**Kick-off: autopilot servo for light aircraft**

Builders of experimental aircraft buy our autopilots through avionics dealers. They need a single-axis servo that moves the aileron, elevator or rudder pushrod by a crank arm. We expect 4,000 a year. It is a middle-priced product: cost matters, but release of the controls comes first.

**Performance**
- 6.8 N·m at the arm, 90°/s, over ±50°. The pushrod stands square to the arm at mid-travel.
- Rated 28 V, 25 W; it must also work on 14 V aircraft.
- Play at the arm: 2° at most.
- With power lost or the disconnect button pressed, the arm is free within 0.2 s, even if the motor or processor has failed.
- While engaged, the pilot can overpower it with 12 N·m at most, without damage.

**Fits existing aircraft**
- Mounting face 101.1 × 63.5 mm, output axis on its long centreline, 28.2 mm from one end. Four number 10 bolts on 88.9 × 50.5 mm centres. A 31.2 mm spigot, 3 mm proud, enters the bracket.
- Optional stop bracket: twelve 4-40 holes on a 41.3 mm circle, screws entering up to 8 mm. The aircraft or this bracket ends the travel.
- Arm holes for AN3 bolts at 25.4, 31.75 and 38.1 mm.
- Male 15-pin D-sub at the rear, CAN bus.

**Room and mass**
- Within the mounting face's outline behind it, and 80 mm deep; 40 mm in front.
- 750 g at most.

**Environment**
- −20 to +55 °C, with spells at 70 °C; vibration, dust and dew.

We have a general machine shop, an assembly room and a test bench. Regular suppliers cover castings, forgings, sheet metal, plastics, gears, springs, heat treatment, plating, printing and electronics.

**Design reasoning**

**1. What the arm and the pilot load**

At 6.8 N·m the pushrod force is 6.8/0.0381 = 178 N at the outer hole and 268 N at the inner one. At 50° the rod is no longer square to the arm, so the inner hole sees 268/cos 50° = 416 N. I take the rod end's centre 5.3 mm ahead of the arm. These loads size the bearings. Release sizes the rest: a dead motor, dead board or empty bus must never hold the stick.

**2. Release the gear case, not the shaft**

- *A friction clutch at the output.* One face at 20 mm mean radius and friction 0.2 needs 6.8/(0.2 × 0.020) = 1,700 N of clamping. No small coil gives that.
- *A clutch at the motor.* It carries under 0.1 N·m, but the pilot then drags the whole reduction, and a jammed gear locks the controls.
- *Chosen: a planetary gearhead whose ring gear is the clutch.* A pawl holds the case and the motor drives the arm. Lift the pawl and the case turns with the arm, at 25/24 of its angle, while the motor stands still. A jam inside the gearhead turns with it.

**3. A compact reduction**

A 13-tooth pinion in a 59-tooth internal gear gives 4.54. Two planetary stages of 12, 18 and 48 teeth give 5 each, so the total is 113.5. The flat 42 mm motor gives 0.09 N·m, and 0.09 × 113.5 × 0.70 = 7.1 N·m even at 70% efficiency.

Spur stages lose. A 44 mm output wheel puts 6.8/0.022 = 309 N on one mesh. Four slow planets at 7.5 mm radius carry 227 N each, or 113 N per mesh if they share evenly. The fast stage needs only three.

All teeth are module 0.5 at 25°. That angle avoids undercut down to 2/sin² 25° = 11.2 teeth, so a 12-tooth sun works.

The internal gear keeps the motor 11.4 mm off the output axis. An external pair of the same teeth needs 18 mm. Straight along the plate, that pushes the motor's cover out to 18 + 23.4 = 41.4 mm, against a connector whose flange starts at 41.25 mm. The 11.4 is 0.1 under the theoretical distance, which gives the moulded gear play.

**4. A pawl that load throws out**

The ring reacts 24/25 of the torque, and the pawl sits at 21.15 mm: 6.53/0.02115 = 309 N. The 36 notches have straight flanks at 26°. Greased steel at friction 0.1 has a friction angle of 5.7°, so load pushes the pawl out with 309 × tan 20.3° = 114 N. The lever has 11.9 mm to the pawl and 52.6 mm to the plunger, which makes 26 N there. The conical spring adds 13.2 mm × 0.29 N/mm = 3.8 N.

The seated solenoid holds 40 N against these 30. With no friction at all it must hold 38, so steeper release is not available. Nearly dry steel, at 24°, leaves little beyond the spring; the notches must stay greased. The pawl also carries a bonded MoS₂ film, and the notches need one that isn't in the model yet, because at friction 0.2 the pilot would need 13.5 N·m; release is to be tested once the grease is washed out.

The notch is 0.15 mm deeper than the pawl goes, so the plunger seats before the pawl bottoms. Full stroke is 7.5 mm and lifts the pawl about 1.7 mm out of its 1.35 mm engagement. A 2 A pulse pulls in; 1 A holds. The motor inches the free case until the pawl finds a notch.

The lever is 3 mm quenched and tempered 42CrMo4. It turns on a 4 mm pivot held in both plate and housing, with a bronze bush that reaches past the clutch wheel to keep it square. The wheel starts 8.6 mm behind the mounting face, or 8.5 mm when the case sits forward in its end play, so 8 mm stop-bracket screws clear it by 0.5 mm. That leaves 3.0 mm of notch; with 3.5 mm the screws would have nothing in hand.

**5. Carrying an overhung pushrod in a short nose**

The case's 25.33 mm stainless nose runs in a bronze bush, which is also the mounting spigot. Its tail runs in a 6801 in the housing. The output shaft runs inside the nose on a 6900 and a 6800, 12.5 mm apart between centres, with the rod 18.4 mm ahead. At the inner hole and 50°:

- front: 416 × 30.9/12.5 = 1,030 N
- rear: 416 × 18.4/12.5 = 610 N

Both are full-complement bearings, rated 1,950 and 1,400 N static. They only swing slowly, so they need no cage.

Overpowering at 12 N·m raises the front load to 416 × 12/6.8 × 30.9/12.5 = 1,810 N and the rear one to 1,080 N. With the bearings 9.3 mm apart the front one would see 2,440 N. So the hub's disc is only 5.8 mm thick, and the front bearing takes the room in front of the plate.

A 7.0 mm spacer joins the inner rings; the rib between the outer rings is 6.9 mm, so the inner rings close first. A shim sets the case's end play.

The nut clamps the 7075 hub to the shaft's shoulder, and a 3 mm cross pin takes the torque. Two 3 mm pins, 19 mm apart, drive the arm with 6.8/0.019 = 358 N each, or 52 MPa where 2.3 mm of full pin bears in the 6061.

**6. One casting between two rooms**

The housing's floor divides it. The board, solenoid and gear case lie in front; the internal gear and motor lie behind. The corners are scooped for the mounting bolts. A milled block would give the same shape, but 4,000 a year and this much pocketing suit an A380 die casting, with draft and 1.6 mm nominal walls. The motor gets its own plate, so its pinion is set by a bored pilot and a dowel.

**7. Electronics that let go**

The disconnect line cuts the motor bridge and the coil current without the processor; two switches in series feed the coil. A current shunt in each motor phase measures torque in both directions. The motor has eight cores and the solenoid two, each with a keyed plug and a loop in its leads. No wire crosses a moving joint. The housing has no gasket, so the board needs a coating against dew.

**Making**

- Front plate and arm: 6061, laser-cut, milled, anodised.
- Housing and motor cap: A380, die-cast, machined on seats and holes.
- Nose, tail, shaft and pivot: stainless, turned, with ground fits.
- Ring gear: 42CrMo4, turned, notched, broached, hardened, phosphated.
- Pawl and notches: MoS₂ film, bonded on by the plating supplier; the pawl's end in the lever stays bare.
- Planets: sintered, since seven go in each servo; bores ground.
- Suns: 16MnCr5, hobbed and case-hardened. Pinion: stainless, hobbed.
- Internal gear: moulded acetal, bore reamed.
- Bought: motor, solenoid, bearings, spring, pins, fasteners and connectors.

**Assembly and service**

1. Fit pins, rear bearing and spacer to the output shaft; build the gearhead from the nose backwards, grease it and close it with the tail.
2. Press bush and pivot into the plate; add shim, gearhead, lever and solenoid.
3. Fit the tail bearing, pad and board in the housing, plug in the solenoid and close the plate on its dowels.
4. From behind, fit the internal gear, its clip, the motor's plug, the motor on its plate, and the cap.
5. Fit hub, cross pin, arm, washers, castle nut (2.2 N·m at most) and cotter pin.

The motor comes out from behind with the gearhead undisturbed. Once the internal gear is off too, the plate and gearhead come out forwards, and the tail slides out of its bearing.

**Check against the brief**

| Target | Verdict |
|---|---|
| 6.8 N·m | To be tested: 7.1 at 70% efficiency, and the gears must reach 6.8/(0.09 × 113.5) = 67% |
| 90°/s | 1,700 rpm at the motor. Back-EMF is 0.06 × 178 = 10.7 V, which leaves 17 V on a 28 V supply but only 3 V on 14 V; to be tested on both. If winding and bridge exceed 3.3/1.5 = 2.2 Ω, 14 V needs another winding; the motor's maker must give the figure |
| ±50° | Met; no internal stop |
| 25 W | Likely missed at 70% efficiency: 6.8 × 1.57/0.70 = 15.3 W at the motor shaft and up to 8 W in a hot coil leave 1.7 W for winding and board; to be tested. May the buyer's rating rise? If not, the solenoid needs a larger coil, with more mass, and its axis, the lever and the clutch wheel must move back from the plate to make room; the watts this saves are still to be worked out |
| Play 2° | Estimated 1.6°; to be tested |
| Free in 0.2 s | 7.5 mm at 80 mm/s = 0.09 s; to be tested |
| Overpower at 12 N·m | To be tested: about 9.5 at friction 0.1, but 13.5 at 0.2, which bare steel with poor grease would reach. The film must keep friction to 0.15, where the pawl gives way at (40 − 3.8) × 52.6/11.9/tan 17.5° = 507 N, or 507 × 0.02115 × 25/24 = 11.2 N·m; to be tested without grease. Freedom from damage isn't shown: the contact pressure of pawl on notch must be worked out, and the notches' hardness set by it |
| Interfaces | Sizes met, CAN bus to be tested: 5.1 mm bolt holes on 88.9 × 50.5 mm, 4.9 mm arm holes, male DA-15. The bush is 31.26 mm inside the plate for its press fit, and turned to the 31.2 wanted in front of it. Stop-bracket screws at the full 8 mm clear the clutch wheel by 0.5 mm |
| Outline | Met, with 0.3 mm at the ends before paint |
| Depth 80 / 40 mm | Met: 68.5 behind; 32.6 in front with the cotter pin |
| 750 g | Not shown yet: the pieces add up to an estimated 680 g, which is over our own budget of 640 g and leaves out the board's components. These must be added and a servo weighed. Any larger coil must stay within what remains of the 70 g left |
| 70 °C air | Coil estimated at 150 °C, class 180 °C; to be tested |
| −20 °C, vibration, dust, dew | To be tested |
| Cost | Not costed; needs suppliers' prices at 4,000 a year |

Weak spots still open:
- Overpowering at 12 N·m, at the inner hole and the end of travel, puts 1,810 N on the front bearing's 1,950. That allows for a rod end 2 mm further out, no more. A clutch at friction 0.2 would exceed it, with 2,040 N. The buyer must confirm the rod end's offset, or the front bearing needs a higher rating.
- The solenoid has only 2 N in hand if friction vanishes, so its maker must guarantee the 40 N.
- The acetal teeth carry up to 28 N on 3.2 mm of width; their life needs a test, and their stress at 70 °C a sum. If either fails, the teeth must be wider.
- Nothing measures the arm's position. If the buyer's autopilot needs it, a sensor must be added.

The model that follows doesn't have the larger coil or the notches' film. No servo ships before the clutch has released with its grease washed out, and the 25 W is met or the buyer has raised it.

design.py (build123d, millimetres) builds the pieces and their assembly, and ends with product, the parts list, where each made piece names the folder of its shop programs. Its other words: bodies: what moves as one, the first standing still; joins: how the copies of a body hold; joints: a tree, each at 0 in the pose drawn; stops: copies that meet at the end of a range; loops: pins that close a linkage; couples: gears, screws, belts and cables; springs: their two ends; cables: drawn only; order: each copy with the way it comes from, and how far; show: about six seconds of the product at work; stands: false if it is held, hung or bolted down; mounted: what a wall, door or bench holds; along: threaded on before the wire is fixed; part_of: the larger machine; in_place: wound, tied or threaded where it sits; yearly: how many are made in a year; spec: the ratings, loads, sizes and flows of such a product; drives: what moves each axis; tools: tool points with their payload. Part 1 of 2:

FILE: design.py
"""Smart autopilot servo with crank arm: brushless motor, internal gear, two planetary stages and a solenoid pawl clutch."""
import functools
import math

from build123d import *


def polar(radius, angle, centre=(0, 0)):
    return (centre[0] + radius * math.cos(math.radians(angle)), centre[1] + radius * math.sin(math.radians(angle)))


# Sizes are in the frame of the plate's face: x along the plate from the output axis, y up, z the depth behind the face.
PRESS, LIGHT_PRESS, SPIGOT_PRESS, SLIP, BOND, RUNNING, END_PLAY, PLANET_PLAY, EDGE = 0.03, 0.01, 0.04, 0.01, 0.025, 0.04, 0.1, 0.15, 0.3
K5 = 0.004  # a 10 mm bearing seat on a shaft, in the middle of its tolerance
DOWEL_D, DOWEL_L = 2.0, 6.0

# Front plate: mates with the standard servo bracket (four number 10 bolts and the spigot hole)
PLATE_L, PLATE_H, PLATE_T, PLATE_R, AXIS_FROM_END = 101.1, 63.5, 3.0, 6.35, 28.2
PLATE_MID = PLATE_L / 2 - AXIS_FROM_END
CORNERS = ((-1, -1), (1, -1), (1, 1), (-1, 1))
PLATE_LINE = [(PLATE_MID + i * (PLATE_L / 2 - PLATE_R), j * (PLATE_H / 2 - PLATE_R), PLATE_R) for i, j in CORNERS]
MOUNT_L, MOUNT_H, MOUNT_D = 88.9, 50.5, 5.1
MOUNT_HOLES = [(PLATE_MID + i * MOUNT_L / 2, j * MOUNT_H / 2) for i, j in CORNERS]
UNC4_D, UNC4_PITCH = 2.845, 0.635  # 4-40 UNC: stop bracket holes and jack posts
UNC6_D, UNC6_PITCH, UNC6_L, UNC6_CLEAR, UNC6_SINK, UNC_CONE = 3.505, 0.794, 6.35, 3.8, 7.2, 82  # 6-32 UNC flat heads: the solenoid's screws
STOP_CIRCLE, STOP_COUNT = 41.3, 12  # the stop bracket's screws may enter 8 mm from the face; the clutch wheel lies behind that
STOP_HOLES = [polar(STOP_CIRCLE / 2, 360 / STOP_COUNT * k) for k in range(STOP_COUNT)]
CASE_SCREWS = [(PLATE_MID + s * x, s * y) for s in (1, -1) for x, y in ((47.0, -13.7), (32.4, 27.8))]
M3_SINK, M3_CLEAR, M25_CLEAR = 6.3, 3.3, 2.8
SPIGOT_D, SPIGOT_PROUD = 31.2, 3.0
PIVOT_AT, PIVOT_HEAD_D = (-8.4, 22.75), 5.0
CASE_DOWELS, CASE_DOWEL_PROUD, CASE_DOWEL_FIT = [(-6.3, -28.4), (50.2, 28.0)], 1.6, 0.02  # they set the plate on the housing, in blind holes

# Housing. Outlines are taken at the rim, as circles (x, y, r) that a belt runs round: r < 0 is hollow, a bare number a blend
RIM_Z, COLLAR_Z, STEP_Z, BACK_Z, SEAT_Z = PLATE_T, 11.3, 35.5, 38.0, 48.0
DRAFT_OUT, DRAFT_IN, DRAFT_SHORT, WALL, FLOOR_T, BACK_T, ROUND, ROOT = 1.2, 1.5, 3.0, 1.6, 2.3, 2.0, 1.2, 0.9
SIDE, NEAR, FAR, SCOOP_NEAR, SCOOP_FAR, SCOOP_SIDE = 31.0, -27.9, 72.6, -13.7, 57.7, 17.2
STEP_X, BOSS_X, DRUM_R, EAR_R, CORNER_R = 14.0, 35.0, 26.5, 4.1, 2.4
CAP_SCREWS = [(SCOOP_NEAR + EAR_R, EAR_R - SIDE), (BOSS_X - EAR_R, EAR_R - SIDE), (13.6, 22.3), (NEAR + EAR_R, 13.5)]
CAP_DOWEL, CAP_DOWEL_PROUD = (-0.8, 27.0), 1.5  # the dowel in the small ear
DRUM, EARS = (0, 0, DRUM_R), [(*at, EAR_R) for at in CAP_SCREWS]
SCOOP_LOW, SCOOP_HIGH = [(SCOOP_FAR + 7.5, s * (SCOOP_SIDE + 7.5), -7.5) for s in (-1, 1)]
NICHE_LOW, NICHE_HIGH = (68.9, -13.0, -3.3), (52.6, 27.9, -3.3)
SCOOP_TOP = (SCOOP_NEAR - 4, math.sqrt((DRUM_R + 4) ** 2 - (SCOOP_NEAR - 4) ** 2), -4)
FAR_LOW = [(SCOOP_FAR - CORNER_R, CORNER_R - SIDE, CORNER_R), SCOOP_LOW]
FAR_HIGH = [(FAR - CORNER_R, SCOOP_SIDE - CORNER_R, CORNER_R), SCOOP_HIGH]
FAR_END = [*FAR_LOW, (63.1, -14.9, CORNER_R), NICHE_LOW, (FAR - CORNER_R, -7.3, CORNER_R), *FAR_HIGH, (55.2, 21.9, CORNER_R), NICHE_HIGH, (46.8, SIDE - CORNER_R, CORNER_R)]
NEAR_TOP = [(SCOOP_NEAR + CORNER_R, SIDE - CORNER_R, CORNER_R), SCOOP_TOP, DRUM]
NEAR_END = [(NEAR + CORNER_R, -13.6, CORNER_R), (SCOOP_NEAR - 6.5, -22.5, -6.5)]
COLLAR_LINE = [EARS[0], *FAR_LOW, (FAR - 3.2, 3.2 - SCOOP_SIDE, 3.2), *FAR_HIGH, (SCOOP_FAR - 3.2, SIDE - 3.2, 3.2), *NEAR_TOP, -3, (NEAR + 4.4, 14.1, 4.4), *NEAR_END]
BODY_LINE = [EARS[0], *FAR_END, *NEAR_TOP, -3, EARS[3], *NEAR_END]
BACK_LINE = [(STEP_X + CORNER_R, CORNER_R - SIDE, CORNER_R), *FAR_END, (STEP_X + CORNER_R, SIDE - CORNER_R, CORNER_R)]
BOSS_LINE = [EARS[0], EARS[1], (BOSS_X - 3.4, 9.0, 3.4), (22.4, 17.6, 3.4), -2, EARS[2], -2, DRUM, -2, (*CAP_DOWEL, 3.0), -2, DRUM, -3, EARS[3], -2, DRUM, -5]

# Inside of the housing: the board room in front of the floor, the gear room behind it
NOOK_R, IN_SIDE, IN_DRUM = 1.9, SIDE - WALL, (0, 0, DRUM_R - WALL)
NOOK_Y, NOOK_X = IN_SIDE - NOOK_R, FAR - WALL - NOOK_R
IN_LOW, IN_HIGH, IN_NICHE_LOW, IN_NICHE_HIGH, IN_TOP = [(x, y, r - WALL) for x, y, r in (SCOOP_LOW, SCOOP_HIGH, NICHE_LOW, NICHE_HIGH, SCOOP_TOP)]
IN_FAR = [(SCOOP_FAR - WALL - NOOK_R, -NOOK_Y, NOOK_R), IN_LOW, (61.9, -13.9, NOOK_R), IN_NICHE_LOW, (NOOK_X, -6.1, NOOK_R), (NOOK_X, SCOOP_SIDE - WALL - NOOK_R, NOOK_R),
          IN_HIGH, (54.2, 20.9, NOOK_R), IN_NICHE_HIGH, (45.7, NOOK_Y, NOOK_R)]
IN_NEAR = [IN_DRUM, (-24.7, 13.7, -3.2), (NEAR + WALL + NOOK_R, 8.4, NOOK_R), (NEAR + WALL + NOOK_R, -12.5, NOOK_R), (-21.4, -16.4, -2), IN_DRUM, (-9.6, -27.2, -3.8), (-6.3, -27.6, -2.2),
           (-2.1, -NOOK_Y, NOOK_R)]
MOUTH_LINE = [*IN_FAR, (SCOOP_NEAR + WALL + NOOK_R, NOOK_Y, NOOK_R), IN_TOP, *IN_NEAR]
ROOM_LINE = [*IN_FAR, (-6.6, NOOK_Y, NOOK_R), (*PIVOT_AT, -3.1), NOOK_R, *IN_NEAR]
WELL_LINE = [(BOSS_X + 0.8, -NOOK_Y, NOOK_R), *IN_FAR, (BOSS_X + 0.8, NOOK_Y, NOOK_R)]
FLOOR_Z, WELL_Z, LEDGE_Z = STEP_Z - FLOOR_T, BACK_Z - BACK_T, 43.2
GEAR_DRUM, MOTOR_PLATE_D, MOTOR_PLATE_T, MOTOR_PLATE_CIRCLE = (0, 0, 23.0), 46.6, 2.5, 41.2
MOTOR_PLATE_SCREWS = [polar(MOTOR_PLATE_CIRCLE / 2, a) for a in (75, 150, 230)]
MOTOR_DOWEL, MOTOR_DOWEL_PROUD, LUG_R = polar(MOTOR_PLATE_CIRCLE / 2, 280), 2.2, 2.3  # its lug carries the motor's side of the plate, and the pilot runs on to it
GEAR_BAY = [(MOTOR_DOWEL[0] + LUG_R + 2.2, -26.1, 2.2), (25.0, -26.1, 2.2), (*CAP_SCREWS[1], -3.2), (30.0, -21.0, 2.2), (30.0, 8.6, 2.2), (22.6, 16.0, 2.2), (18.4, 20.6, -3.6), GEAR_DRUM]
LEDGE_LINE = [*GEAR_BAY, (MOTOR_DOWEL[0] + LUG_R - 1.5, -24.2, -1.5)]
GEAR_LINE = [*GEAR_BAY, *(item for at in MOTOR_PLATE_SCREWS for item in (1.5, (*at, -LUG_R), 1.5, GEAR_DRUM)), 1.5, (*MOTOR_DOWEL, -LUG_R)]
WINDOW_AT, WINDOW_W, WINDOW_L = (26.0, -0.5), 8.0, 21.0
TAIL_SEAT_Z, TAIL_BOSS_D, TAIL_LIP_D, TAIL_LIP_T = 31.0, 25.5, 18.0, 0.8
LAMP_AT, LAMP_D = (62.5, 0.8), 2.0
CASE_TAP, CAP_TAP, BOARD_TAP, MOTOR_PLATE_TAP, PIVOT_DEPTH = 5.8, 5.8, 5.2, 4.3, 5.5

# Board, pad and connector (D-sub, shell size A, 15 pins, IEC 60807-3)
BOARD_Z, BOARD_T, BOARD_GAP, BOARD_HOLE_D, BOARD_BOSS_D, BOARD_SCREW_D = 29.0, 1.6, 1.3, 18.0, 6.0, 3.2
BOARD_BACK = BOARD_Z + BOARD_T
BOARD_SCREWS = [(-0.3, 20.5), (-7.5, -18.0), (22.0, -19.75), (65.5, 9.0)]
BOARD_LINE = [*IN_FAR, (-3.1, NOOK_Y, NOOK_R), (*PIVOT_AT, -3.2), NOOK_R, *IN_NEAR]
PAD_T, PAD_HOLE_D = 3.0, 8.0  # squeezed by the board
PAD_LINE = [(7, -24, 3), (29, -24, 3), (29, -15.5, 3), (23, -10.5, -2), (23, 9.5, -2), (29, 14.5, 3), (29, 24, 3), (8.5, 24, 3), (8.5, 15.5, 3), (0, 0, -14.5), (7, -16.3, 3)]
DSUB_X, DSUB_POSTS, DSUB_Z, DSUB_FLANGE, DSUB_SHELL, DSUB_PITCH = 47.5, 33.32, 36.8, (12.5, 39.1, 0.9), (9.2, 26.1, 5.9), (2.84, 2.77)
JACK_POSTS, JACK_AF, JACK_H, JACK_STUD, JACK_CLEAR = [(DSUB_X, s * DSUB_POSTS / 2) for s in (-1, 1)], 4.75, 4.8, 5.0, 3.1
MOTOR_SOCKET_AT, SOLENOID_SOCKET_AT, SOCKET_PITCH, SOCKET_W, SOCKET_H, PLUG_PROUD = WINDOW_AT, (61.0, -6.0), 2.0, 4.5, 6.0, 2.0  # JST PH

# Motor and its cap
MOTOR_OFFSET, MOTOR_ANGLE, TAB_ANGLE = 11.4, -30, 50  # a tenth under the pitch circles' distance: play for the moulded gear
MOTOR_AT, MOTOR_Z = polar(MOTOR_OFFSET, MOTOR_ANGLE), LEDGE_Z + MOTOR_PLATE_T
MOTOR_D, MOTOR_L, MOTOR_SHAFT_D, MOTOR_PILOT_D, MOTOR_CIRCLE, TAB_REACH = 42.0, 20.5, 4.0, 14.0, 22.0, 24.6
MOTOR_BOLT_ANGLES = [MOTOR_ANGLE + a for a in (60, 180, 300)]
MOTOR_SCREWS = [polar(MOTOR_CIRCLE / 2, a, MOTOR_AT) for a in MOTOR_BOLT_ANGLES]
FLANGE_T, CAN_D, CAN_Z, CAN_ROUND, CAN_ROOT, CAP_WALL = 3.0, 46.8, 68.5, 2.5, 1.8, 1.5
BAY_REACH, BAY_W, BAY_Z = 26.8, 14.0, 55.5

# Gear train, 113.5 to 1, with about 1.6 degrees of play at the arm, the clutch's included
MODULE, PRESSURE_ANGLE, BACKLASH = 0.5, 25, 0.03
SUN_TEETH, PLANET_TEETH, PINION_TEETH, INTERNAL_TEETH = 12, 18, 13, 59
RING_TEETH = SUN_TEETH + 2 * PLANET_TEETH
STAGE_RATIO, FIRST_RATIO = 1 + RING_TEETH / SUN_TEETH, INTERNAL_TEETH / PINION_TEETH
ORBIT, SUN_PHASE = MODULE * (SUN_TEETH + PLANET_TEETH) / 2, 180 / SUN_TEETH
OUTPUT_PLANETS, INPUT_PLANETS = [0, 90, 180, 270], [0, 120, 240]
PLANET_PIN_D, OUTPUT_PIN_L, INPUT_PIN_L, OUTPUT_PLANET_W, INPUT_PLANET_W = 3.0, 10.0, 6.0, 6.0, 3.4
CARRIER_D, CARRIER_T, DISC_T = 22.4, 2.5, 3.9
# 6900, 6800, 6801, 684: bore, outside, width, inner ring. The first two swing slowly under the overhung pushrod, and have a full complement of balls
FRONT_BEARING, OUTPUT_BEARING, TAIL_BEARING, SUN_BEARING = (10, 22, 6, 13.8), (10, 19, 5, 12.9), (12, 21, 5, 14.9), (4, 9, 4, 5.6)

# Depths along the output axis
NOSE_Z, NOSE_D, NOSE_FLANGE_D, NOSE_RIB_D, SPACER_L, BUSH_FLANGE_T, BUSH_FLANGE_D = -8.7, 25.4, 31.0, 17.0, 7.0, 1.2, 34.0
SHIM_BORE, SHIM_D, SHIM_T = 26.0, 37.0, 0.3  # DIN 988, chosen from 0.1 to 0.5 to set the gear case's end play
FRONT_BEARING_Z = NOSE_Z
SPACER_Z = FRONT_BEARING_Z + FRONT_BEARING[2]
NOSE_RIB_Z = SPACER_Z + END_PLAY  # the inner rings close on their spacer before the outer ones can pinch the rib
BACK_BEARING_Z = SPACER_Z + SPACER_L
NOSE_END = BACK_BEARING_Z + OUTPUT_BEARING[2]
BUSH_END = PLATE_T + BUSH_FLANGE_T
THRUST_Z = BUSH_END + SHIM_T + END_PLAY
RING_Z, RING_END, RING_D, RING_SEAT_D = THRUST_Z + 1.0, 28.4, 29.0, 26.0
DISC_Z = NOSE_END + 0.3
OUTPUT_PLANET_Z = DISC_Z + DISC_T + PLANET_PLAY
CARRIER_Z = OUTPUT_PLANET_Z + OUTPUT_PLANET_W + PLANET_PLAY
INPUT_PLANET_Z = CARRIER_Z + CARRIER_T + PLANET_PLAY
TAIL_Z = INPUT_PLANET_Z + INPUT_PLANET_W + PLANET_PLAY
TAIL_END = TAIL_SEAT_Z + TAIL_BEARING[2]
SUN_BEARING_Z = TAIL_END - 2 * SUN_BEARING[2]
OUTPUT_SUN_L = CARRIER_Z + CARRIER_T - OUTPUT_PLANET_Z
SUN_TEETH_END, SUN_END, SUN_PIN_Z, SUN_PIN_D, SUN_PIN_L = SUN_BEARING_Z - 0.4, 42.7, 37.2, 1.5, 10.0
SUN_CLIP_Z, SUN_CLIP = 41.0, (3.2, 7.0, 0.6)  # DIN 6799: groove, outside, thickness
GEAR_D, GEAR_Z, GEAR_WEB_Z, GEAR_TEETH_Z, GEAR_END = 33.5, 36.4, 37.4, 39.0, 42.6
GEAR_BORE = SUN_BEARING[0] - BOND - 2 * LIGHT_PRESS  # reamed to a push fit of about 70 N, which keeps the gear square
PINION_Z, PINION_L, MOTOR_END_D, MOTOR_FLAT = GEAR_TEETH_Z + 0.4, 4.2, 3.0, 1.2
PINION_BORE, PINION_FLAT = MOTOR_END_D + RUNNING, MOTOR_FLAT + RUNNING / 2

# Hub, crank arm (holes for AN3 bolts) and the 5/16-24 UNF shaft end
HUB_D, HUB_Z, HUB_BACK, HUB_END, HUB_BOSS_D, DUST_D, DUST_T = 25.0, -16.0, -10.2, FRONT_BEARING_Z - 0.2, 12.5, 24.0, 1.2
HUB_SEAT_Z, HUB_NECK_D = -14.7, 8.4  # the nut clamps arm and hub against the shaft's shoulder, and the cross pin carries only torque
CROSS_PIN_Z, CROSS_PIN_D, CROSS_PIN_L, CROSS_PIN_MOUTH = -12.6, 3.0, 24.0, 3.6
DRIVE_PINS, DRIVE_PIN_D, DRIVE_PIN_L, DRIVE_PIN_DEPTH = [(0, -9.5), (0, 9.5)], 3.0, 8.0, 5.4
ARM_L, ARM_T, ARM_ROOT_D, ARM_TIP_D, ARM_HOLE_D, ARM_RADII, ARM_BORE = 57.2, 2.8, 25.1, 12.7, 4.9, (25.4, 31.75, 38.1), 8.0
ARM_LINE = [(0, 0, ARM_ROOT_D / 2), (0, ARM_L - (ARM_ROOT_D + ARM_TIP_D) / 2, ARM_TIP_D / 2)]
ARM_Z = HUB_Z - ARM_T
THREAD_D, THREAD_PITCH, THREAD_END, SHAFT_TIP = 7.94, 1.058, -20.0, -31.4
WASHER_T, LOCK_T, NUT_AF, NUT_H, NUT_HEX_H, COTTER_Z, COTTER_D, COTTER_HOLE_D = 0.8, 2.4, 12.7, 8.8, 4.6, -28.0, 1.6, 1.9
NUT_Z = ARM_Z - WASHER_T - LOCK_T

# Clutch, drawn engaged. The pawl stands where a line from the pivot touches its circle, so only the flanks' slope lifts it, either way round.
WHEEL_D, WHEEL_Z, WHEEL_W, NOTCHES, NOTCH_FLANK = 42.0, 8.6, 3.0, 36, 26
WHEEL_END = WHEEL_Z + WHEEL_W
PAWL_D, PAWL_L, PAWL_DEPTH, PAWL_CLEAR = 3.0, 8.0, 1.35, 0.15
PAWL_R = (WHEEL_D + PAWL_D) / 2 - PAWL_DEPTH
PAWL_ANGLE = math.degrees(math.atan2(PIVOT_AT[1], PIVOT_AT[0]) - math.acos(PAWL_R / math.hypot(*PIVOT_AT)))
PAWL_AT = polar(PAWL_R, PAWL_ANGLE)
NOTCH_LINE = [(*polar(PAWL_R - PAWL_CLEAR + out, PAWL_ANGLE), PAWL_D / 2 + out * math.sin(math.radians(NOTCH_FLANK))) for out in (0, 3)]
LEVER_Z, LEVER_T, LEVER_EYE_R = WHEEL_END + 0.4, 3.0, 3.7
LEVER_BUSH_D, LEVER_COLLAR_D, LEVER_BUSH_Z = 5.0, 5.8, WHEEL_Z - 0.9  # a bush that reaches past the wheel keeps the lever square
LEVER_BACK = LEVER_Z + LEVER_T
PIVOT_BOSS_Z, PIVOT_POCKET_D = LEVER_BACK + 0.3, 2 * LEVER_EYE_R + 0.6
PIVOT_D, PIVOT_COLLAR_D, PIVOT_ROOT, PIVOT_END = 4.0, 6.8, 0.5, PIVOT_BOSS_Z + 4.7  # borne by plate and housing
SOLENOID_AT, SOLENOID_W, SOLENOID_T, SOLENOID_LOW, SOLENOID_TOP, SOLENOID_TAP = (44.2, -7.0), 21.0, 21.0, -26.0, 6.0, 4.1  # clear of the housing's drafted wall
SOLENOID_SCREWS = [(41.3, SOLENOID_AT[1] - 10), (48.7, SOLENOID_AT[1] + 10)]
PLUNGER_Z, PLUNGER_D, STROKE = LEVER_Z + LEVER_T / 2, 10.0, 7.5
CLEVIS_AT, CLEVIS_D, CLEVIS_PIN_D, CLEVIS_PIN_L, CLEVIS_SLOT = (SOLENOID_AT[0], 15.8), 6.5, 2.0, 6.0, 3.0
SPRING_L, SPRING_WIRE, SPRING_BIG, SPRING_SMALL, SPRING_COILS, PLUNGER_CLIP = 4.3, 0.8, 19.0, 12.4, 3.5, (7.0, 14.0, 0.9)
LEVER_KNEE = 27.0  # the lever's bend passes the plunger's clip at full stroke
LEVER_LINE = [(*PIVOT_AT, LEVER_EYE_R), (LEVER_KNEE, 13.0, 3), (LEVER_KNEE + 10.5, 7.0, -6), (CLEVIS_AT[0] + 0.4, CLEVIS_AT[1], 2.8), (LEVER_KNEE + 9.5, CLEVIS_AT[1], 2.8), (LEVER_KNEE, 22.5, -6),
              (*PAWL_AT, LEVER_EYE_R)]
LEVER_SLOT = [(CLEVIS_AT[0] + x, CLEVIS_AT[1], CLEVIS_PIN_D / 2 + 0.1) for x in (-0.9, 0.4)]


def tip_d(teeth):
    return MODULE * (teeth + 2)


# Turned contours, front to back: (diameter, z) or (diameter, z, chamfer)
BUSH_OUT = [(SPIGOT_D, -SPIGOT_PROUD, 0.6), (SPIGOT_D, EDGE), (SPIGOT_D + 2 * PRESS, EDGE), (SPIGOT_D + 2 * PRESS, PLATE_T), (BUSH_FLANGE_D, PLATE_T), (BUSH_FLANGE_D, BUSH_END, EDGE)]
BUSH_IN = [(NOSE_D, -SPIGOT_PROUD, EDGE), (NOSE_D, BUSH_END, 0.5)]
NOSE_JOURNAL = NOSE_D - RUNNING - PRESS  # the bush closes a little as it is pressed in
RING_SPIGOT_D = RING_SEAT_D + SPIGOT_PRESS
NOSE_OUT = [(NOSE_JOURNAL, NOSE_Z, EDGE), (NOSE_JOURNAL, THRUST_Z), (NOSE_FLANGE_D, THRUST_Z), (NOSE_FLANGE_D, RING_Z), (RING_SPIGOT_D, RING_Z), (RING_SPIGOT_D, NOSE_END, 0.4)]
FRONT_SEAT_D, BACK_SEAT_D = FRONT_BEARING[1] + BOND, OUTPUT_BEARING[1] + BOND + SPIGOT_PRESS / 2  # the ring gear's press closes the rear seat by half its interference
NOSE_IN = [(FRONT_SEAT_D, NOSE_Z, EDGE), (FRONT_SEAT_D, NOSE_RIB_Z), (NOSE_RIB_D, NOSE_RIB_Z), (NOSE_RIB_D, BACK_BEARING_Z), (BACK_SEAT_D, BACK_BEARING_Z), (BACK_SEAT_D, NOSE_END, 0.4)]
SPACER_OUT = [(12.6, 0, 0.2), (12.6, SPACER_L, 0.2)]
SPACER_IN = [(OUTPUT_BEARING[0] + 0.1, 0), (OUTPUT_BEARING[0] + 0.1, SPACER_L)]
RING_OUT = [(NOSE_FLANGE_D, RING_Z, EDGE), (NOSE_FLANGE_D, WHEEL_Z, 0.5), (WHEEL_D, WHEEL_Z), (WHEEL_D, WHEEL_END), (RING_D, WHEEL_END, 0.5), (RING_D, RING_END, EDGE)]
RING_BORE = MODULE * (RING_TEETH - 2)
RING_IN = [(RING_SEAT_D, RING_Z, 0.5), (RING_SEAT_D, NOSE_END + 0.2), (RING_BORE, NOSE_END + 0.2), (RING_BORE, TAIL_Z), (RING_SEAT_D, TAIL_Z), (RING_SEAT_D, RING_END, EDGE)]
TAIL_JOURNAL = TAIL_BEARING[0] - SLIP  # slides into its bearing as the plate closes the housing, and out again for service
TAIL_OUT = [(RING_SPIGOT_D, TAIL_Z, EDGE), (RING_SPIGOT_D, RING_END), (14.5, RING_END), (14.5, TAIL_SEAT_Z), (TAIL_JOURNAL, TAIL_SEAT_Z), (TAIL_JOURNAL, TAIL_END, 0.4)]
TAIL_IN = [(7.6, TAIL_Z), (7.6, SUN_BEARING_Z), (SUN_BEARING[1] + BOND, SUN_BEARING_Z), (SUN_BEARING[1] + BOND, TAIL_END, EDGE)]
SHAFT_JOURNAL, SHAFT_HUB_D = OUTPUT_BEARING[0] + K5, OUTPUT_BEARING[0] - 0.02
SHAFT_OUT = [(THREAD_D, SHAFT_TIP, 0.8), (THREAD_D, HUB_SEAT_Z), (SHAFT_HUB_D, HUB_SEAT_Z, 0.2), (SHAFT_HUB_D, FRONT_BEARING_Z - 0.1), (SHAFT_JOURNAL, FRONT_BEARING_Z),
             (SHAFT_JOURNAL, NOSE_END), (11.6, NOSE_END), (11.6, DISC_Z), (CARRIER_D, DISC_Z), (CARRIER_D, DISC_Z + DISC_T, EDGE)]
HUB_OUT = [(HUB_D, HUB_Z, EDGE), (HUB_D, HUB_BACK, EDGE), (HUB_BOSS_D, HUB_BACK), (HUB_BOSS_D, HUB_END, EDGE)]
HUB_IN = [(HUB_NECK_D, HUB_Z), (HUB_NECK_D, HUB_SEAT_Z), (OUTPUT_BEARING[0], HUB_SEAT_Z), (OUTPUT_BEARING[0], HUB_END, EDGE)]
DUST_OUT, DUST_IN = [(DUST_D, 0), (DUST_D, DUST_T)], [(HUB_BOSS_D - 0.08, 0, EDGE), (HUB_BOSS_D - 0.08, DUST_T)]  # also shut in between hub and nose
CARRIER_OUT = [(CARRIER_D, 0), (CARRIER_D, CARRIER_T, EDGE)]
OUTPUT_SUN_OUT = [(tip_d(SUN_TEETH), 0, EDGE), (tip_d(SUN_TEETH), OUTPUT_SUN_L, EDGE)]
SUN_OUT = [(tip_d(SUN_TEETH), INPUT_PLANET_Z, EDGE), (tip_d(SUN_TEETH), SUN_TEETH_END), (4.7, SUN_TEETH_END), (4.7, SUN_BEARING_Z), (SUN_BEARING[0] - BOND, SUN_BEARING_Z), (SUN_BEARING[0] - BOND, SUN_END, EDGE)]
PINION_OUT = [(tip_d(PINION_TEETH), 0, EDGE), (tip_d(PINION_TEETH), PINION_L, EDGE)]
PIVOT_JOURNAL, PIVOT_SHOULDER = PIVOT_D - 2 * SLIP, LEVER_BUSH_Z - END_PLAY
PIVOT_OUT = [(PIVOT_HEAD_D + PRESS, 0, 0.2), (PIVOT_HEAD_D + PRESS, PLATE_T), (PIVOT_COLLAR_D, PLATE_T), (PIVOT_COLLAR_D, PIVOT_SHOULDER), (PIVOT_JOURNAL, PIVOT_SHOULDER), (PIVOT_JOURNAL, PIVOT_END, 0.5)]
LEVER_BUSH_BORE = PIVOT_D + PRESS  # this bush closes a little too
LEVER_BUSH_OUT = [(LEVER_COLLAR_D, LEVER_BUSH_Z), (LEVER_COLLAR_D, LEVER_Z), (LEVER_BUSH_D + PRESS, LEVER_Z), (LEVER_BUSH_D + PRESS, LEVER_BACK, 0.2)]
LEVER_BUSH_IN = [(LEVER_BUSH_BORE, LEVER_BUSH_Z, 0.35), (LEVER_BUSH_BORE, LEVER_BACK)]
MOTOR_PLATE_OUT = [(MOTOR_PLATE_D - RUNNING, 0, 0.4), (MOTOR_PLATE_D - RUNNING, MOTOR_PLATE_T)]
UP = (Align.CENTER, Align.CENTER, Align.MIN)


def circles(chain):
    """The chain with each blend worked out as a circle that touches its two neighbours."""
    out = []
    for k, item in enumerate(chain):
        if not isinstance(item, tuple):
            (x0, y0, r0), (x1, y1, r1) = chain[k - 1], chain[(k + 1) % len(chain)]
            a, b, span = abs(r0 - item), abs(r1 - item), math.hypot(x1 - x0, y1 - y0)
            turn = math.atan2(y1 - y0, x1 - x0) - math.acos((a * a + span * span - b * b) / (2 * a * span))
            item = (*polar(a, math.degrees(turn), (x0, y0)), item)
        out.append(item)
    return out


def belt(chain, grow=0.0):
    """Arcs (x, y, r, angle in, angle out) of a belt that runs anticlockwise round the chain, grow further out."""
    wheels, normals = circles(chain), []
    for (x0, y0, r0), (x1, y1, r1) in zip(wheels, wheels[1:] + wheels[:1]):
        lean = (r0 - r1) / math.hypot(x1 - x0, y1 - y0)
        normals.append(math.degrees(math.atan2(y1 - y0, x1 - x0) - math.acos(round(lean) if abs(abs(lean) - 1) < 1e-9 else lean)))
    return [(x, y, r + grow, a, a + (b - a) % (360 if r > 0 else -360)) for (x, y, r), a, b in zip(wheels, normals[-1:] + normals, normals)]


def outline(chain, z=0.0, grow=0.0):
    """The face inside that belt, at depth z."""
    arcs = [[Vector(*polar(r, t, (x, y)), z) for t in (a, (a + b) / 2, b)] for x, y, r, a, b in belt(chain, grow)]
    edges = []
    for arc, after in zip(arcs, arcs[1:] + arcs[:1]):
        edges.append(Edge.make_three_point_arc(*arc))
        if (after[0] - arc[2]).length > 1e-6:
            edges.append(Edge.make_line(arc[2], after[0]))
    return Face(Wire(edges))


def oblong(at, width, length, r):
    return [(at[0] + i * (width / 2 - r), at[1] + j * (length / 2 - r), r) for i, j in CORNERS]


def dee(width, length, r, x=0.0):
    """The D of a D-sub shell: its ends lean 10 degrees, and its long side is toward -x."""
    lean = (width - 2 * r) * math.tan(math.radians(10))
    return [(x + i * (width / 2 - r), j * (length / 2 - r - lean * (i > 0)), r) for i, j in CORNERS]


def slope(depth, draft):
    return depth * math.tan(math.radians(draft))


def drafted(chain, z0, z1, draft, edge=0.0, grow=0.0):
    """A block on that outline, which narrows from z0 to z1 and has its far edge rounded."""
    with BuildPart() as block:
        extrude(outline(chain, z0, grow), amount=abs(z1 - z0), dir=(0, 0, math.copysign(1, z1 - z0)), taper=draft)
        if edge:
            fillet(block.faces().sort_by(Axis.Z)[-1 if z1 > z0 else 0].edges(), edge)
    return block.part


def stud(at, d, floor, top, draft=DRAFT_SHORT, root=0.0, edge=0.0):
    """A drafted round boss or core pin, d across at its top, with a radius at its root or its top edge."""
    foot, sunk = d / 2 + slope(abs(top - floor), draft), floor - math.copysign(0.5, top - floor)
    with BuildPart() as boss:
        with BuildSketch(Plane.XZ) as half:
            skirt = [(foot + root + 0.1, sunk), (foot + root + 0.1, floor)] if root else [(foot + slope(0.5, draft), sunk)]
            Polygon((0, sunk), *skirt, *[(foot, floor)] * bool(root), (d / 2, top), (0, top), align=None)
            for corner, radius in (((foot, floor), root), ((d / 2, top), edge)):
                if radius:
                    fillet(half.vertices().sort_by_distance((*corner, 0))[0], radius)
        revolve(axis=Axis.Z)
    return Pos(*at) * boss.part


def hollow_edges(part):
    """The sharp inside corners of a casting."""
    sides = {}
    for face in part.faces():
        for edge in face.edges():
            sides.setdefault(edge, []).append(face.normal_at(edge @ 0.5))
    return [edge for edge, (one, *other) in sides.items() if other and one.get_angle(other[0]) > 15 and part.is_inside(edge @ 0.5 + (one - other[0]).normalized() * 0.02)]


def contour(steps, inside=False):
    """(radius, z) along a turned contour, with its chamfers worked in."""
    out = []
    for k, (d, z, *cut) in enumerate(steps):
        here, face = Vector(d / 2, z), Vector(d / 2 + (1 if inside else -1), z)
        before = Vector(steps[k - 1][0] / 2, steps[k - 1][1]) if k else face
        after = Vector(steps[k + 1][0] / 2, steps[k + 1][1]) if k + 1 < len(steps) else face
        out += [here + (end - here).normalized() * cut[0] for end in (before, after)] if cut else [here]
    return [(p.X, p.Y) for p in out]


def section(outside, inside=None):
    """Half the section of a turned piece, to revolve about z."""
    bore = contour(inside, True) if inside else [(0, outside[0][1]), (0, outside[-1][1])]
    return Face(Wire.make_polygon([(r, 0, z) for r, z in contour(outside) + bore[::-1]]))


def flank(teeth, thicker, low, high):
    """(radius, angle from the tooth's middle) up one involute flank."""
    pitch, alpha = MODULE * teeth / 2, math.radians(PRESSURE_ANGLE)
    base, involute = pitch * math.cos(alpha), lambda a: math.tan(a) - a
    half = (math.pi * MODULE / 2 + thicker) / (2 * pitch) + involute(alpha)
    start = max(low, base)
    radii = [low] * (low < base) + [start + (high - start) * (k / 4) ** 1.5 for k in range(5)]
    return [(r, math.degrees(half - involute(math.acos(min(base / r, 1))))) for r in radii]


def gear_flank(teeth):
    return flank(teeth, -BACKLASH, MODULE * (teeth / 2 - 1.25), tip_d(teeth) / 2)


def ring_flank(teeth, backlash=2 * BACKLASH):
    """The flank of a tooth gap in an internal gear, with room for what hardening or moulding moves."""
    return flank(teeth, backlash, MODULE * (teeth / 2 - 1), MODULE * (teeth / 2 + 1.2))


def spline_flank():
    """The carrier's hole, which grips the output sun by its tips and flanks."""
    return flank(SUN_TEETH, -BACKLASH - PRESS, MODULE * (SUN_TEETH / 2 - 1.15), (tip_d(SUN_TEETH) - PRESS) / 2)


def toothed(teeth, side, z=0.0, phase=0.0):
    """The face inside a toothed outline with that flank, a tooth's middle at the angle phase."""
    edges, step = [], 360 / teeth
    for middle in (phase + k * step for k in range(teeth)):
        rise, fall = ([Vector(*polar(r, middle + way * a), z) for r, a in side] for way in (-1, 1))
        for points in (rise, fall):
            edges += [Edge.make_line(*points[:2])] * (len(points) > 5) + [Edge.make_spline(points[-5:])]
        edges.append(Edge.make_three_point_arc(rise[-1], Vector(*polar(side[-1][0], middle), z), fall[-1]))
        edges.append(Edge.make_three_point_arc(fall[0], *(Vector(*polar(side[0][0], middle + a), z) for a in (step / 2, step - side[0][1]))))
    return Face(Wire(edges))


def sink_depth(mouth, d, cone=90):
    return (mouth - d) / 2 / math.tan(math.radians(cone / 2))


def holes(points, d, z0, z1, mouth=0.0, far_mouth=0.0, point=0.0, cone=90):
    """Drills from z0 to z1 at each point: countersunk to the diameter mouth at z0 and far_mouth at z1, or ending in a point of that depth."""
    way, r = math.copysign(1, z1 - z0), d / 2
    start = [(mouth / 2, z0), (r, z0 + way * sink_depth(mouth, d, cone))] if mouth else [(r, z0)]
    end = [(r, z1 - way * sink_depth(far_mouth, d)), (far_mouth / 2, z1)] if far_mouth else [(r, z1)]
    cutter = Solid.revolve(Face(Wire.make_polygon([(x, 0, z) for x, z in [(0, z0), *start, *end, (0, z1 + way * point)]])), 360, Axis.Z)
    with Locations(*points):
        add(cutter, mode=Mode.SUBTRACT)


def make_front_plate():
    with BuildPart() as plate:
        extrude(outline(PLATE_LINE), amount=PLATE_T, dir=(0, 0, 1))
        chamfer(plate.faces().sort_by(Axis.Z)[0].edges(), EDGE)
        holes([(0, 0)], SPIGOT_D, 0, PLATE_T, far_mouth=SPIGOT_D + 2 * EDGE)
        holes([PIVOT_AT], PIVOT_HEAD_D, 0, PLATE_T, far_mouth=PIVOT_HEAD_D + 2 * EDGE)
        holes(MOUNT_HOLES, MOUNT_D, 0, PLATE_T, mouth=MOUNT_D + 2 * EDGE)
        holes(STOP_HOLES, UNC4_D, 0, PLATE_T, mouth=UNC4_D + EDGE)
        holes(CASE_SCREWS, M3_CLEAR, 0, PLATE_T, mouth=M3_SINK)
        holes(SOLENOID_SCREWS, UNC6_CLEAR, 0, PLATE_T, mouth=UNC6_SINK, cone=UNC_CONE)
        holes(CASE_DOWELS, DOWEL_D + CASE_DOWEL_FIT, PLATE_T, PLATE_T - CASE_DOWEL_PROUD - 0.6, mouth=DOWEL_D + 2 * EDGE)
    return plate.part


@functools.cache
def housing_skin():
    """The outside of the casting: collar with the short screw bosses, body, connector step and motor boss."""
    steps = [(COLLAR_LINE, COLLAR_Z, ROUND), (BODY_LINE, STEP_Z, ROUND), (BACK_LINE, BACK_Z, ROUND), (BOSS_LINE, SEAT_Z, 0)]
    blocks = [drafted(line, RIM_Z, end, DRAFT_OUT, edge) for line, end, edge in steps]
    with BuildPart() as skin:
        for block in blocks:
            add(block)
        fillet(hollow_edges(skin.part), ROOT)
    return skin.part


@functools.cache
def board_room(stock=0.0):
    """What the die's core forms from the rim side: the room, less its bosses, with the bearing seat and the connector's recess."""
    start, grow = RIM_Z - stock, slope(stock, DRAFT_IN)
    rooms = [drafted(line, start, end, DRAFT_IN, ROOT, grow) for line, end in ((ROOM_LINE, FLOOR_Z), (WELL_LINE, WELL_Z), (MOUTH_LINE, PIVOT_BOSS_Z))]
    recess = drafted(oblong((DSUB_X, 0), DSUB_FLANGE[0] + 1.6, DSUB_FLANGE[1] + 1.6, 2), WELL_Z - 0.5, DSUB_Z, 2 * DRAFT_SHORT)
    bosses = [stud(at, BOARD_BOSS_D, WELL_Z if at[0] > BOSS_X else FLOOR_Z, BOARD_BACK - stock, root=ROOT) for at in BOARD_SCREWS]
    bosses.append(stud((0, 0), TAIL_BOSS_D, FLOOR_Z, TAIL_SEAT_Z, root=ROOT))
    seat = stud((0, 0), TAIL_BEARING[1] - 2.8 * stock, TAIL_SEAT_Z, TAIL_END - stock, DRAFT_SHORT if stock else 0)
    with BuildPart() as room:
        for block in (*rooms, recess):
            add(block)
        add(bosses, mode=Mode.SUBTRACT)
        add(seat)
    return room.part


@functools.cache
def gear_room(stock=0.0):
    """What the die's cavity forms from behind: the gear room with the motor plate's bosses, and the openings through floor and back."""
    start, grow = SEAT_Z + stock, slope(stock, DRAFT_IN)
    rooms = [drafted(GEAR_LINE, start, STEP_Z, DRAFT_IN, ROOT, grow), drafted(LEDGE_LINE, start, LEDGE_Z + stock, DRAFT_IN, 0, grow)]
    lip = stud((0, 0), TAIL_BOSS_D, STEP_Z, TAIL_END + TAIL_LIP_T, root=ROOT)
    openings = [stud((0, 0), TAIL_LIP_D, TAIL_END + TAIL_LIP_T, TAIL_END - stock),
                drafted(oblong(WINDOW_AT, WINDOW_W, WINDOW_L, 2), STEP_Z + 0.5, FLOOR_Z, DRAFT_SHORT),
                drafted(dee(*DSUB_SHELL[:2], 2.8, DSUB_X), BACK_Z + 0.5, DSUB_Z, DRAFT_SHORT, grow=0.5)]
    with BuildPart() as room:
        for block in rooms:
            add(block)
        add(lip, mode=Mode.SUBTRACT)
        add(openings)
    return room.part


def tap_holes(points, d, pitch, z, depth):
    """Blind tapped holes, drilled one and a half pitches deeper than the thread; depth is signed."""
    way = math.copysign(1, depth)
    holes(points, d, z, z + depth, mouth=d + 0.2)
    holes(points, d - pitch, z, z + depth + way * 1.6 * pitch, point=0.18 * (d - pitch))


def dowel_holes(points, z, depth):
    """Blind reamed holes, drilled a little deeper than the dowel goes; depth is signed."""
    holes(points, DOWEL_D, z, z + depth + math.copysign(0.8, depth), mouth=DOWEL_D + EDGE, point=0.3)


def make_housing():
    skin, front, back = housing_skin(), board_room(), gear_room()
    with BuildPart() as housing:
        add(skin)
        add(front, mode=Mode.SUBTRACT)
        add(back, mode=Mode.SUBTRACT)
        holes([(0, 0)], TAIL_BEARING[1] + BOND, TAIL_SEAT_Z, TAIL_END, mouth=TAIL_BEARING[1] + 2 * EDGE)
        holes([(0, 0)], MOTOR_PLATE_D, SEAT_Z, LEDGE_Z)
        tap_holes(CASE_SCREWS, 3, 0.5, RIM_Z, CASE_TAP)
        tap_holes(CAP_SCREWS, 3, 0.5, SEAT_Z, -CAP_TAP)
        tap_holes(MOTOR_PLATE_SCREWS, 2.5, 0.45, LEDGE_Z, -MOTOR_PLATE_TAP)
        tap_holes([at for at in BOARD_SCREWS if at[0] > BOSS_X], 3, 0.5, BOARD_BACK, BOARD_TAP)
        holes([at for at in BOARD_SCREWS if at[0] < BOSS_X], 3, BOARD_BACK, STEP_Z, mouth=3.2)
        holes([PIVOT_AT], PIVOT_POCKET_D, RIM_Z, PIVOT_BOSS_Z)
        holes([PIVOT_AT], PIVOT_D, PIVOT_BOSS_Z, PIVOT_BOSS_Z + PIVOT_DEPTH + 0.6, mouth=PIVOT_D + 2 * EDGE, point=0.7)
        dowel_holes(CASE_DOWELS, RIM_Z, DOWEL_L - CASE_DOWEL_PROUD)
        dowel_holes([MOTOR_DOWEL], LEDGE_Z, MOTOR_DOWEL_PROUD - DOWEL_L)
        dowel_holes([CAP_DOWEL], SEAT_Z, CAP_DOWEL_PROUD - DOWEL_L)
        holes(JACK_POSTS, JACK_CLEAR, BACK_Z, DSUB_Z)
        holes([LAMP_AT], LAMP_D, BACK_Z, WELL_Z)
    return housing.part


def bay(reach, width, r):
    """The outline of the raised bay over the motor's lead tab."""
    along = [(reach - 8, -1), (reach - r, -1), (reach - r, 1), (reach - 8, 1)]
    return [(*polar(side * (width / 2 - r), TAB_ANGLE + 90, polar(far, TAB_ANGLE, MOTOR_AT)), r) for far, side in along]


@functools.cache
def cap_skin(stock=0.0):
    start, top, inset = SEAT_Z - stock, SEAT_Z + FLANGE_T, -slope(SEAT_Z - RIM_Z - stock, DRAFT_OUT)
    flange = drafted(BOSS_LINE, start, top, DRAFT_OUT, 0.4, inset)
    can = stud(MOTOR_AT, CAN_D - 2 * slope(CAN_Z - top, DRAFT_OUT), top, CAN_Z, DRAFT_OUT, CAN_ROOT, CAN_ROUND)
    tab = drafted(bay(BAY_REACH, BAY_W, 2.2), top - 0.5, BAY_Z, DRAFT_SHORT, ROUND)
    rim = drafted(BOSS_LINE, start, top + CAN_ROOT + EDGE, DRAFT_OUT, 0, inset - 0.5)
    with BuildPart() as skin:
        add(can)
        with Locations((*MOTOR_AT, top + CAN_ROOT + EDGE)):
            above = Cylinder(CAN_D, CAN_Z, align=UP, mode=Mode.PRIVATE)
        add(rim + above, mode=Mode.INTERSECT)
        add([flange, tab])
        fillet([edge for edge in hollow_edges(skin.part) if edge.center().Y > 5], ROOT)  # round the bay
    return skin.part


@functools.cache
def cap_room(stock=0.0):
    start, top = SEAT_Z - stock, CAN_Z - CAP_WALL
    can = stud(MOTOR_AT, CAN_D - 2 * CAP_WALL - 2 * slope(top - SEAT_Z - FLANGE_T, DRAFT_IN), start + 0.5, top, DRAFT_IN, edge=CAN_ROUND - CAP_WALL)
    tab = drafted(bay(BAY_REACH - CAP_WALL, BAY_W - 2 * CAP_WALL, 1.3), start, BAY_Z - CAP_WALL, DRAFT_SHORT, ROOT, slope(stock, DRAFT_SHORT))
    with BuildPart() as room:
        add([can, tab])
    return room.part


def make_motor_cap():
    skin, room = cap_skin(), cap_room()
    with BuildPart() as cap:
        add(skin)
        add(room, mode=Mode.SUBTRACT)
        holes(CAP_SCREWS, M3_CLEAR, SEAT_Z, SEAT_Z + FLANGE_T)
        holes([CAP_DOWEL], DOWEL_D + 0.1, SEAT_Z, SEAT_Z + CAP_DOWEL_PROUD + 0.2, point=0.4)
    return cap.part


def make_motor_plate():
    with BuildPart() as plate:
        revolve(section(MOTOR_PLATE_OUT), Axis.Z)
        holes([MOTOR_AT], MOTOR_PILOT_D, 0, MOTOR_PLATE_T)
        holes(MOTOR_SCREWS, M3_CLEAR, 0, MOTOR_PLATE_T, mouth=M3_SINK)
        holes(MOTOR_PLATE_SCREWS, M25_CLEAR, 0, MOTOR_PLATE_T)
        holes([MOTOR_DOWEL], DOWEL_D + 0.1, 0, MOTOR_PLATE_T, mouth=DOWEL_D + 2 * EDGE)
    return plate.part


def turned(outside, inside=None):
    with BuildPart() as piece:
        revolve(section(outside, inside), Axis.Z)
    return piece.part


def make_spigot_bush():
    return turned(BUSH_OUT, BUSH_IN)


def make_case_nose():
    return turned(NOSE_OUT, NOSE_IN)


def make_case_tail():
    return turned(TAIL_OUT, TAIL_IN)


def make_bearing_spacer():  # between the inner rings
    return turned(SPACER_OUT, SPACER_IN)


def make_dust_ring():
    return turned(DUST_OUT, DUST_IN)


def make_pivot_pin():
    with BuildPart() as pin:
        revolve(section(PIVOT_OUT), Axis.Z)
        fillet(pin.edges().filter_by_position(Axis.Z, PIVOT_SHOULDER, PIVOT_SHOULDER).sort_by(SortBy.LENGTH)[0], PIVOT_ROOT)
    return pin.part


def make_lever_bush():
    return turned(LEVER_BUSH_OUT, LEVER_BUSH_IN)


def make_ring_gear():  # the clutch's notches outside
    with BuildPart() as ring:
        revolve(section(RING_OUT, RING_IN), Axis.Z)
        notch = extrude(outline(NOTCH_LINE, WHEEL_Z), amount=WHEEL_W, dir=(0, 0, 1), mode=Mode.PRIVATE)
        with PolarLocations(0, NOTCHES):
            add(notch, mode=Mode.SUBTRACT)
        extrude(toothed(RING_TEETH, ring_flank(RING_TEETH), RING_Z - 1), amount=RING_END, dir=(0, 0, 1), mode=Mode.SUBTRACT)
    return ring.part


def across(z, d, length, mode=Mode.SUBTRACT):
    with Locations((0, 0, z)):
        Cylinder(d / 2, length, rotation=(0, 90, 0), mode=mode)


def make_output_shaft():  # the disc that carries the slow planets
    with BuildPart() as shaft:
        revolve(section(SHAFT_OUT), Axis.Z)
        holes([polar(ORBIT, a) for a in OUTPUT_PLANETS], PLANET_PIN_D - 2 * LIGHT_PRESS, DISC_Z + DISC_T, DISC_Z)
        across(CROSS_PIN_Z, CROSS_PIN_D, HUB_D)
        across(COTTER_Z, COTTER_HOLE_D, HUB_D)
    return shaft.part


def make_hub():
    with BuildPart() as hub:
        revolve(section(HUB_OUT, HUB_IN), Axis.Z)
        holes(DRIVE_PINS, DRIVE_PIN_D - 2 * LIGHT_PRESS, HUB_Z, HUB_BACK)
        across(CROSS_PIN_Z, CROSS_PIN_D, 2 * HUB_D)
        with Locations(*[Pos(side * HUB_D / 2, 0, CROSS_PIN_Z) * Rot(0, -90 * side, 0) for side in (-1, 1)]):
            Cone(CROSS_PIN_MOUTH / 2, 0, CROSS_PIN_MOUTH / 2, align=UP, mode=Mode.SUBTRACT)
    return hub.part


def make_crank_arm():
    with BuildPart() as arm:
        extrude(outline(ARM_LINE), amount=ARM_T, dir=(0, 0, 1))
        chamfer(arm.faces().sort_by(Axis.Z)[0].edges(), EDGE)
        holes([(0, 0)], ARM_BORE, 0, ARM_T)
        holes(DRIVE_PINS, DRIVE_PIN_D + PRESS, 0, ARM_T, mouth=DRIVE_PIN_D + EDGE)
        holes([(0, r) for r in ARM_RADII], ARM_HOLE_D, 0, ARM_T, mouth=ARM_HOLE_D + EDGE)
    return arm.part

def planet_teeth(width):
    with BuildPart() as teeth:
        extrude(toothed(PLANET_TEETH, gear_flank(PLANET_TEETH)), amount=width, dir=(0, 0, 1))
    return teeth.part


def planet(width):
    teeth = planet_teeth(width)
    with BuildPart() as gear:
        add(teeth)
        holes([(0, 0)], PLANET_PIN_D + RUNNING, 0, width)
    return gear.part


def make_output_planet():
    return planet(OUTPUT_PLANET_W)


def make_input_planet():
    return planet(INPUT_PLANET_W)


def make_carrier():
    with BuildPart() as carrier:
        revolve(section(CARRIER_OUT), Axis.Z)
        extrude(toothed(SUN_TEETH, spline_flank(), phase=SUN_PHASE), amount=CARRIER_T, dir=(0, 0, 1), mode=Mode.SUBTRACT)
        holes([polar(ORBIT, a) for a in INPUT_PLANETS], PLANET_PIN_D - 2 * LIGHT_PRESS, 0, CARRIER_T)
    return carrier.part


def hobbed(teeth, outside):
    with BuildPart() as gear:
        revolve(section(outside), Axis.Z)
        extrude(toothed(teeth, gear_flank(teeth), outside[0][1] - 1), amount=outside[-1][1] - outside[0][1] + 2, dir=(0, 0, 1), mode=Mode.INTERSECT)
    return gear.part


def make_output_sun():
    return hobbed(SUN_TEETH, OUTPUT_SUN_OUT)


def make_motor_pinion():  # bonded on the motor's flatted shaft
    blank = hobbed(PINION_TEETH, PINION_OUT)
    with BuildPart() as pinion:
        add(blank)
        with BuildSketch():
            Circle(PINION_BORE / 2)
            split(bisect_by=Plane.YZ.offset(PINION_FLAT), keep=Keep.BOTTOM)
        extrude(amount=PINION_L, mode=Mode.SUBTRACT)
    return pinion.part


def make_sun_shaft():
    blank = hobbed(SUN_TEETH, SUN_OUT)
    with BuildPart() as shaft:
        add(blank)
        with BuildSketch(Plane.XZ):
            with Locations((SUN_CLIP[0] / 2, SUN_CLIP_Z)):
                Rectangle(1, SUN_CLIP[2] + END_PLAY, align=Align.MIN)
        revolve(axis=Axis.Z, mode=Mode.SUBTRACT)
        across(SUN_PIN_Z, SUN_PIN_D, SUN_PIN_L)
    return shaft.part


def gear_cup(bore_d):
    rim, lug, hub, bore = GEAR_D / 2, SUN_PIN_L / 2 + 1.4, 3.6, bore_d / 2
    boss = stud((0, 0), 2 * hub, GEAR_TEETH_Z, SUN_CLIP_Z, root=0.5)
    with BuildPart() as gear:
        with BuildSketch(Plane.XZ) as half:
            Polygon((bore, GEAR_Z), (lug, GEAR_Z), (lug + 0.5, GEAR_WEB_Z), (rim, GEAR_WEB_Z), (rim - slope(GEAR_END - GEAR_WEB_Z, 1), GEAR_END), (bore, GEAR_END), align=None)
            fillet(half.vertices().sort_by_distance((lug + 0.5, GEAR_WEB_Z, 0))[0], 0.5)
        revolve(axis=Axis.Z)
        extrude(toothed(INTERNAL_TEETH, ring_flank(INTERNAL_TEETH, 3 * BACKLASH), GEAR_TEETH_Z), amount=GEAR_D, dir=(0, 0, 1), mode=Mode.SUBTRACT)
        add(boss)
        holes([(0, 0)], bore_d, GEAR_Z, GEAR_END)
        with BuildSketch(Plane.XY.offset(GEAR_Z)):
            SlotOverall(SUN_PIN_L + 1.0, SUN_PIN_D + 0.1, rotation=SUN_PHASE - MOTOR_ANGLE)
        extrude(amount=SUN_PIN_Z + SUN_PIN_D / 2 + END_PLAY / 2 - GEAR_Z, mode=Mode.SUBTRACT)
    return gear.part


def make_internal_gear():  # a cup on the sun shaft, driven through the cross pin in its slot
    return gear_cup(GEAR_BORE)


def make_clutch_lever():
    with BuildPart() as lever:
        extrude(outline(LEVER_LINE), amount=LEVER_T, dir=(0, 0, 1))
        holes([PIVOT_AT], LEVER_BUSH_D, 0, LEVER_T, mouth=LEVER_BUSH_D + EDGE)
        holes([PAWL_AT], PAWL_D - 2 * LIGHT_PRESS, 0, LEVER_T, mouth=PAWL_D + EDGE)
        extrude(outline(LEVER_SLOT), amount=LEVER_T, dir=(0, 0, 1), mode=Mode.SUBTRACT)
    return lever.part


def make_board():  # its parts stand on +z and face the plate, so y is turned over
    with BuildPart() as board:
        extrude(outline(BOARD_LINE, grow=-BOARD_GAP).mirror(Plane.XZ), amount=BOARD_T, dir=(0, 0, 1))
        holes([(0, 0)], BOARD_HOLE_D, 0, BOARD_T)
        holes([(x, -y) for x, y in BOARD_SCREWS], BOARD_SCREW_D, 0, BOARD_T)
    return board.part


def make_board_pad():  # leads the bridge's heat into the floor
    with BuildPart() as pad:
        extrude(outline(PAD_LINE), amount=PAD_T, dir=(0, 0, 1))
        holes(BOARD_SCREWS[2:3], PAD_HOLE_D, 0, PAD_T)
    return pad.part


# Bought parts, to their catalogue sizes


def make_motor_stator():  # origin: the middle of the mounting face; the lead tab and the bolts lie as in the servo
    with BuildPart() as stator:
        revolve(section([(MOTOR_PILOT_D - RUNNING, -1.5, EDGE), (MOTOR_PILOT_D - RUNNING, 0), (29.0, 0), (29.0, 4.2), (MOTOR_D, 4.2), (MOTOR_D, 5.4), (14.0, 5.4), (14.0, 7.0), (34.0, 7.0), (34.0, 17.0)],
                        [(MOTOR_SHAFT_D + RUNNING, -1.5), (MOTOR_SHAFT_D + RUNNING, 17.0)]), Axis.Z)
        with BuildSketch(Plane.XY.offset(4.2)):
            Rectangle(TAB_REACH, 9.0, rotation=TAB_ANGLE, align=(Align.MIN, Align.CENTER))
        extrude(amount=1.2)
        holes([polar(MOTOR_CIRCLE / 2, a) for a in MOTOR_BOLT_ANGLES], 3, 0, 4.6)
    return stator.part


def make_motor_rotor():
    tip = PINION_Z - MOTOR_Z
    with BuildPart() as rotor:
        revolve(section([(MOTOR_D, 6.0), (MOTOR_D, MOTOR_L, 1.0)], [(35.0, 6.0), (35.0, 17.1), (MOTOR_SHAFT_D, 17.1), (MOTOR_SHAFT_D, MOTOR_L)]), Axis.Z)
        revolve(section([(MOTOR_END_D, tip, EDGE), (MOTOR_END_D, tip + PINION_L), (MOTOR_SHAFT_D, tip + PINION_L), (MOTOR_SHAFT_D, MOTOR_L)]), Axis.Z)
        with Locations((MOTOR_FLAT, 0, tip)):
            Box(MOTOR_SHAFT_D, MOTOR_SHAFT_D, PINION_L, align=(Align.MIN, Align.CENTER, Align.MIN), mode=Mode.SUBTRACT)
    return rotor.part


PLUNGER_FOOT, PLUNGER_COLLAR = -12.0, 2.0  # inside the solenoid: where the plunger seats, and the collar that keeps it in


def make_solenoid():  # origin: on the plunger's axis, which is z, at the level of the output axis
    with BuildPart() as body:
        with Locations((0, 0, SOLENOID_LOW)):
            Box(SOLENOID_W, SOLENOID_T, SOLENOID_TOP - SOLENOID_LOW, align=UP)
        fillet(body.edges().filter_by(Axis.Y), 1.5)
        for side in (-1, 1):  # the coil shows between the legs of the frame
            with Locations((side * SOLENOID_W / 2, 0, (SOLENOID_LOW + SOLENOID_TOP) / 2)):
                Box(2.0, SOLENOID_T - 5, SOLENOID_TOP - SOLENOID_LOW - 5, mode=Mode.SUBTRACT)
        holes([(0, 0)], PLUNGER_D + 0.1, PLUNGER_FOOT, SOLENOID_TOP)
        holes([(0, 0)], PLUNGER_D + 1.4, PLUNGER_FOOT, PLUNGER_FOOT + PLUNGER_COLLAR + STROKE)
        for x, y in SOLENOID_SCREWS:
            with Locations((x - SOLENOID_AT[0], SOLENOID_T / 2, y)):
                Cylinder(UNC6_D / 2, 2 * SOLENOID_TAP, rotation=(90, 0, 0), mode=Mode.SUBTRACT)
    return body.part


def make_plunger():
    seat, end = SOLENOID_TOP + SPRING_L, CLEVIS_AT[1] + 2.6
    groove = seat + PLUNGER_CLIP[2] + 0.05
    with BuildPart() as plunger:
        revolve(section([(PLUNGER_D + 1.2, PLUNGER_FOOT), (PLUNGER_D + 1.2, PLUNGER_FOOT + PLUNGER_COLLAR), (PLUNGER_D, PLUNGER_FOOT + PLUNGER_COLLAR), (PLUNGER_D, seat - 0.05), (PLUNGER_CLIP[0], seat - 0.05),
                         (PLUNGER_CLIP[0], groove - 0.05), (PLUNGER_D, groove - 0.05), (PLUNGER_D, groove + 1.8), (CLEVIS_D, groove + 1.8), (CLEVIS_D, end, 0.7)]), Axis.Z)
        with Locations((0, 0, groove + 0.7)):
            Box(PLUNGER_D, CLEVIS_SLOT + 0.6, end, align=UP, mode=Mode.SUBTRACT)
        with Locations((0, 0, CLEVIS_AT[1])):
            Cylinder(CLEVIS_PIN_D / 2 - LIGHT_PRESS, PLUNGER_D, rotation=(90, 0, 0), mode=Mode.SUBTRACT)
    return plunger.part
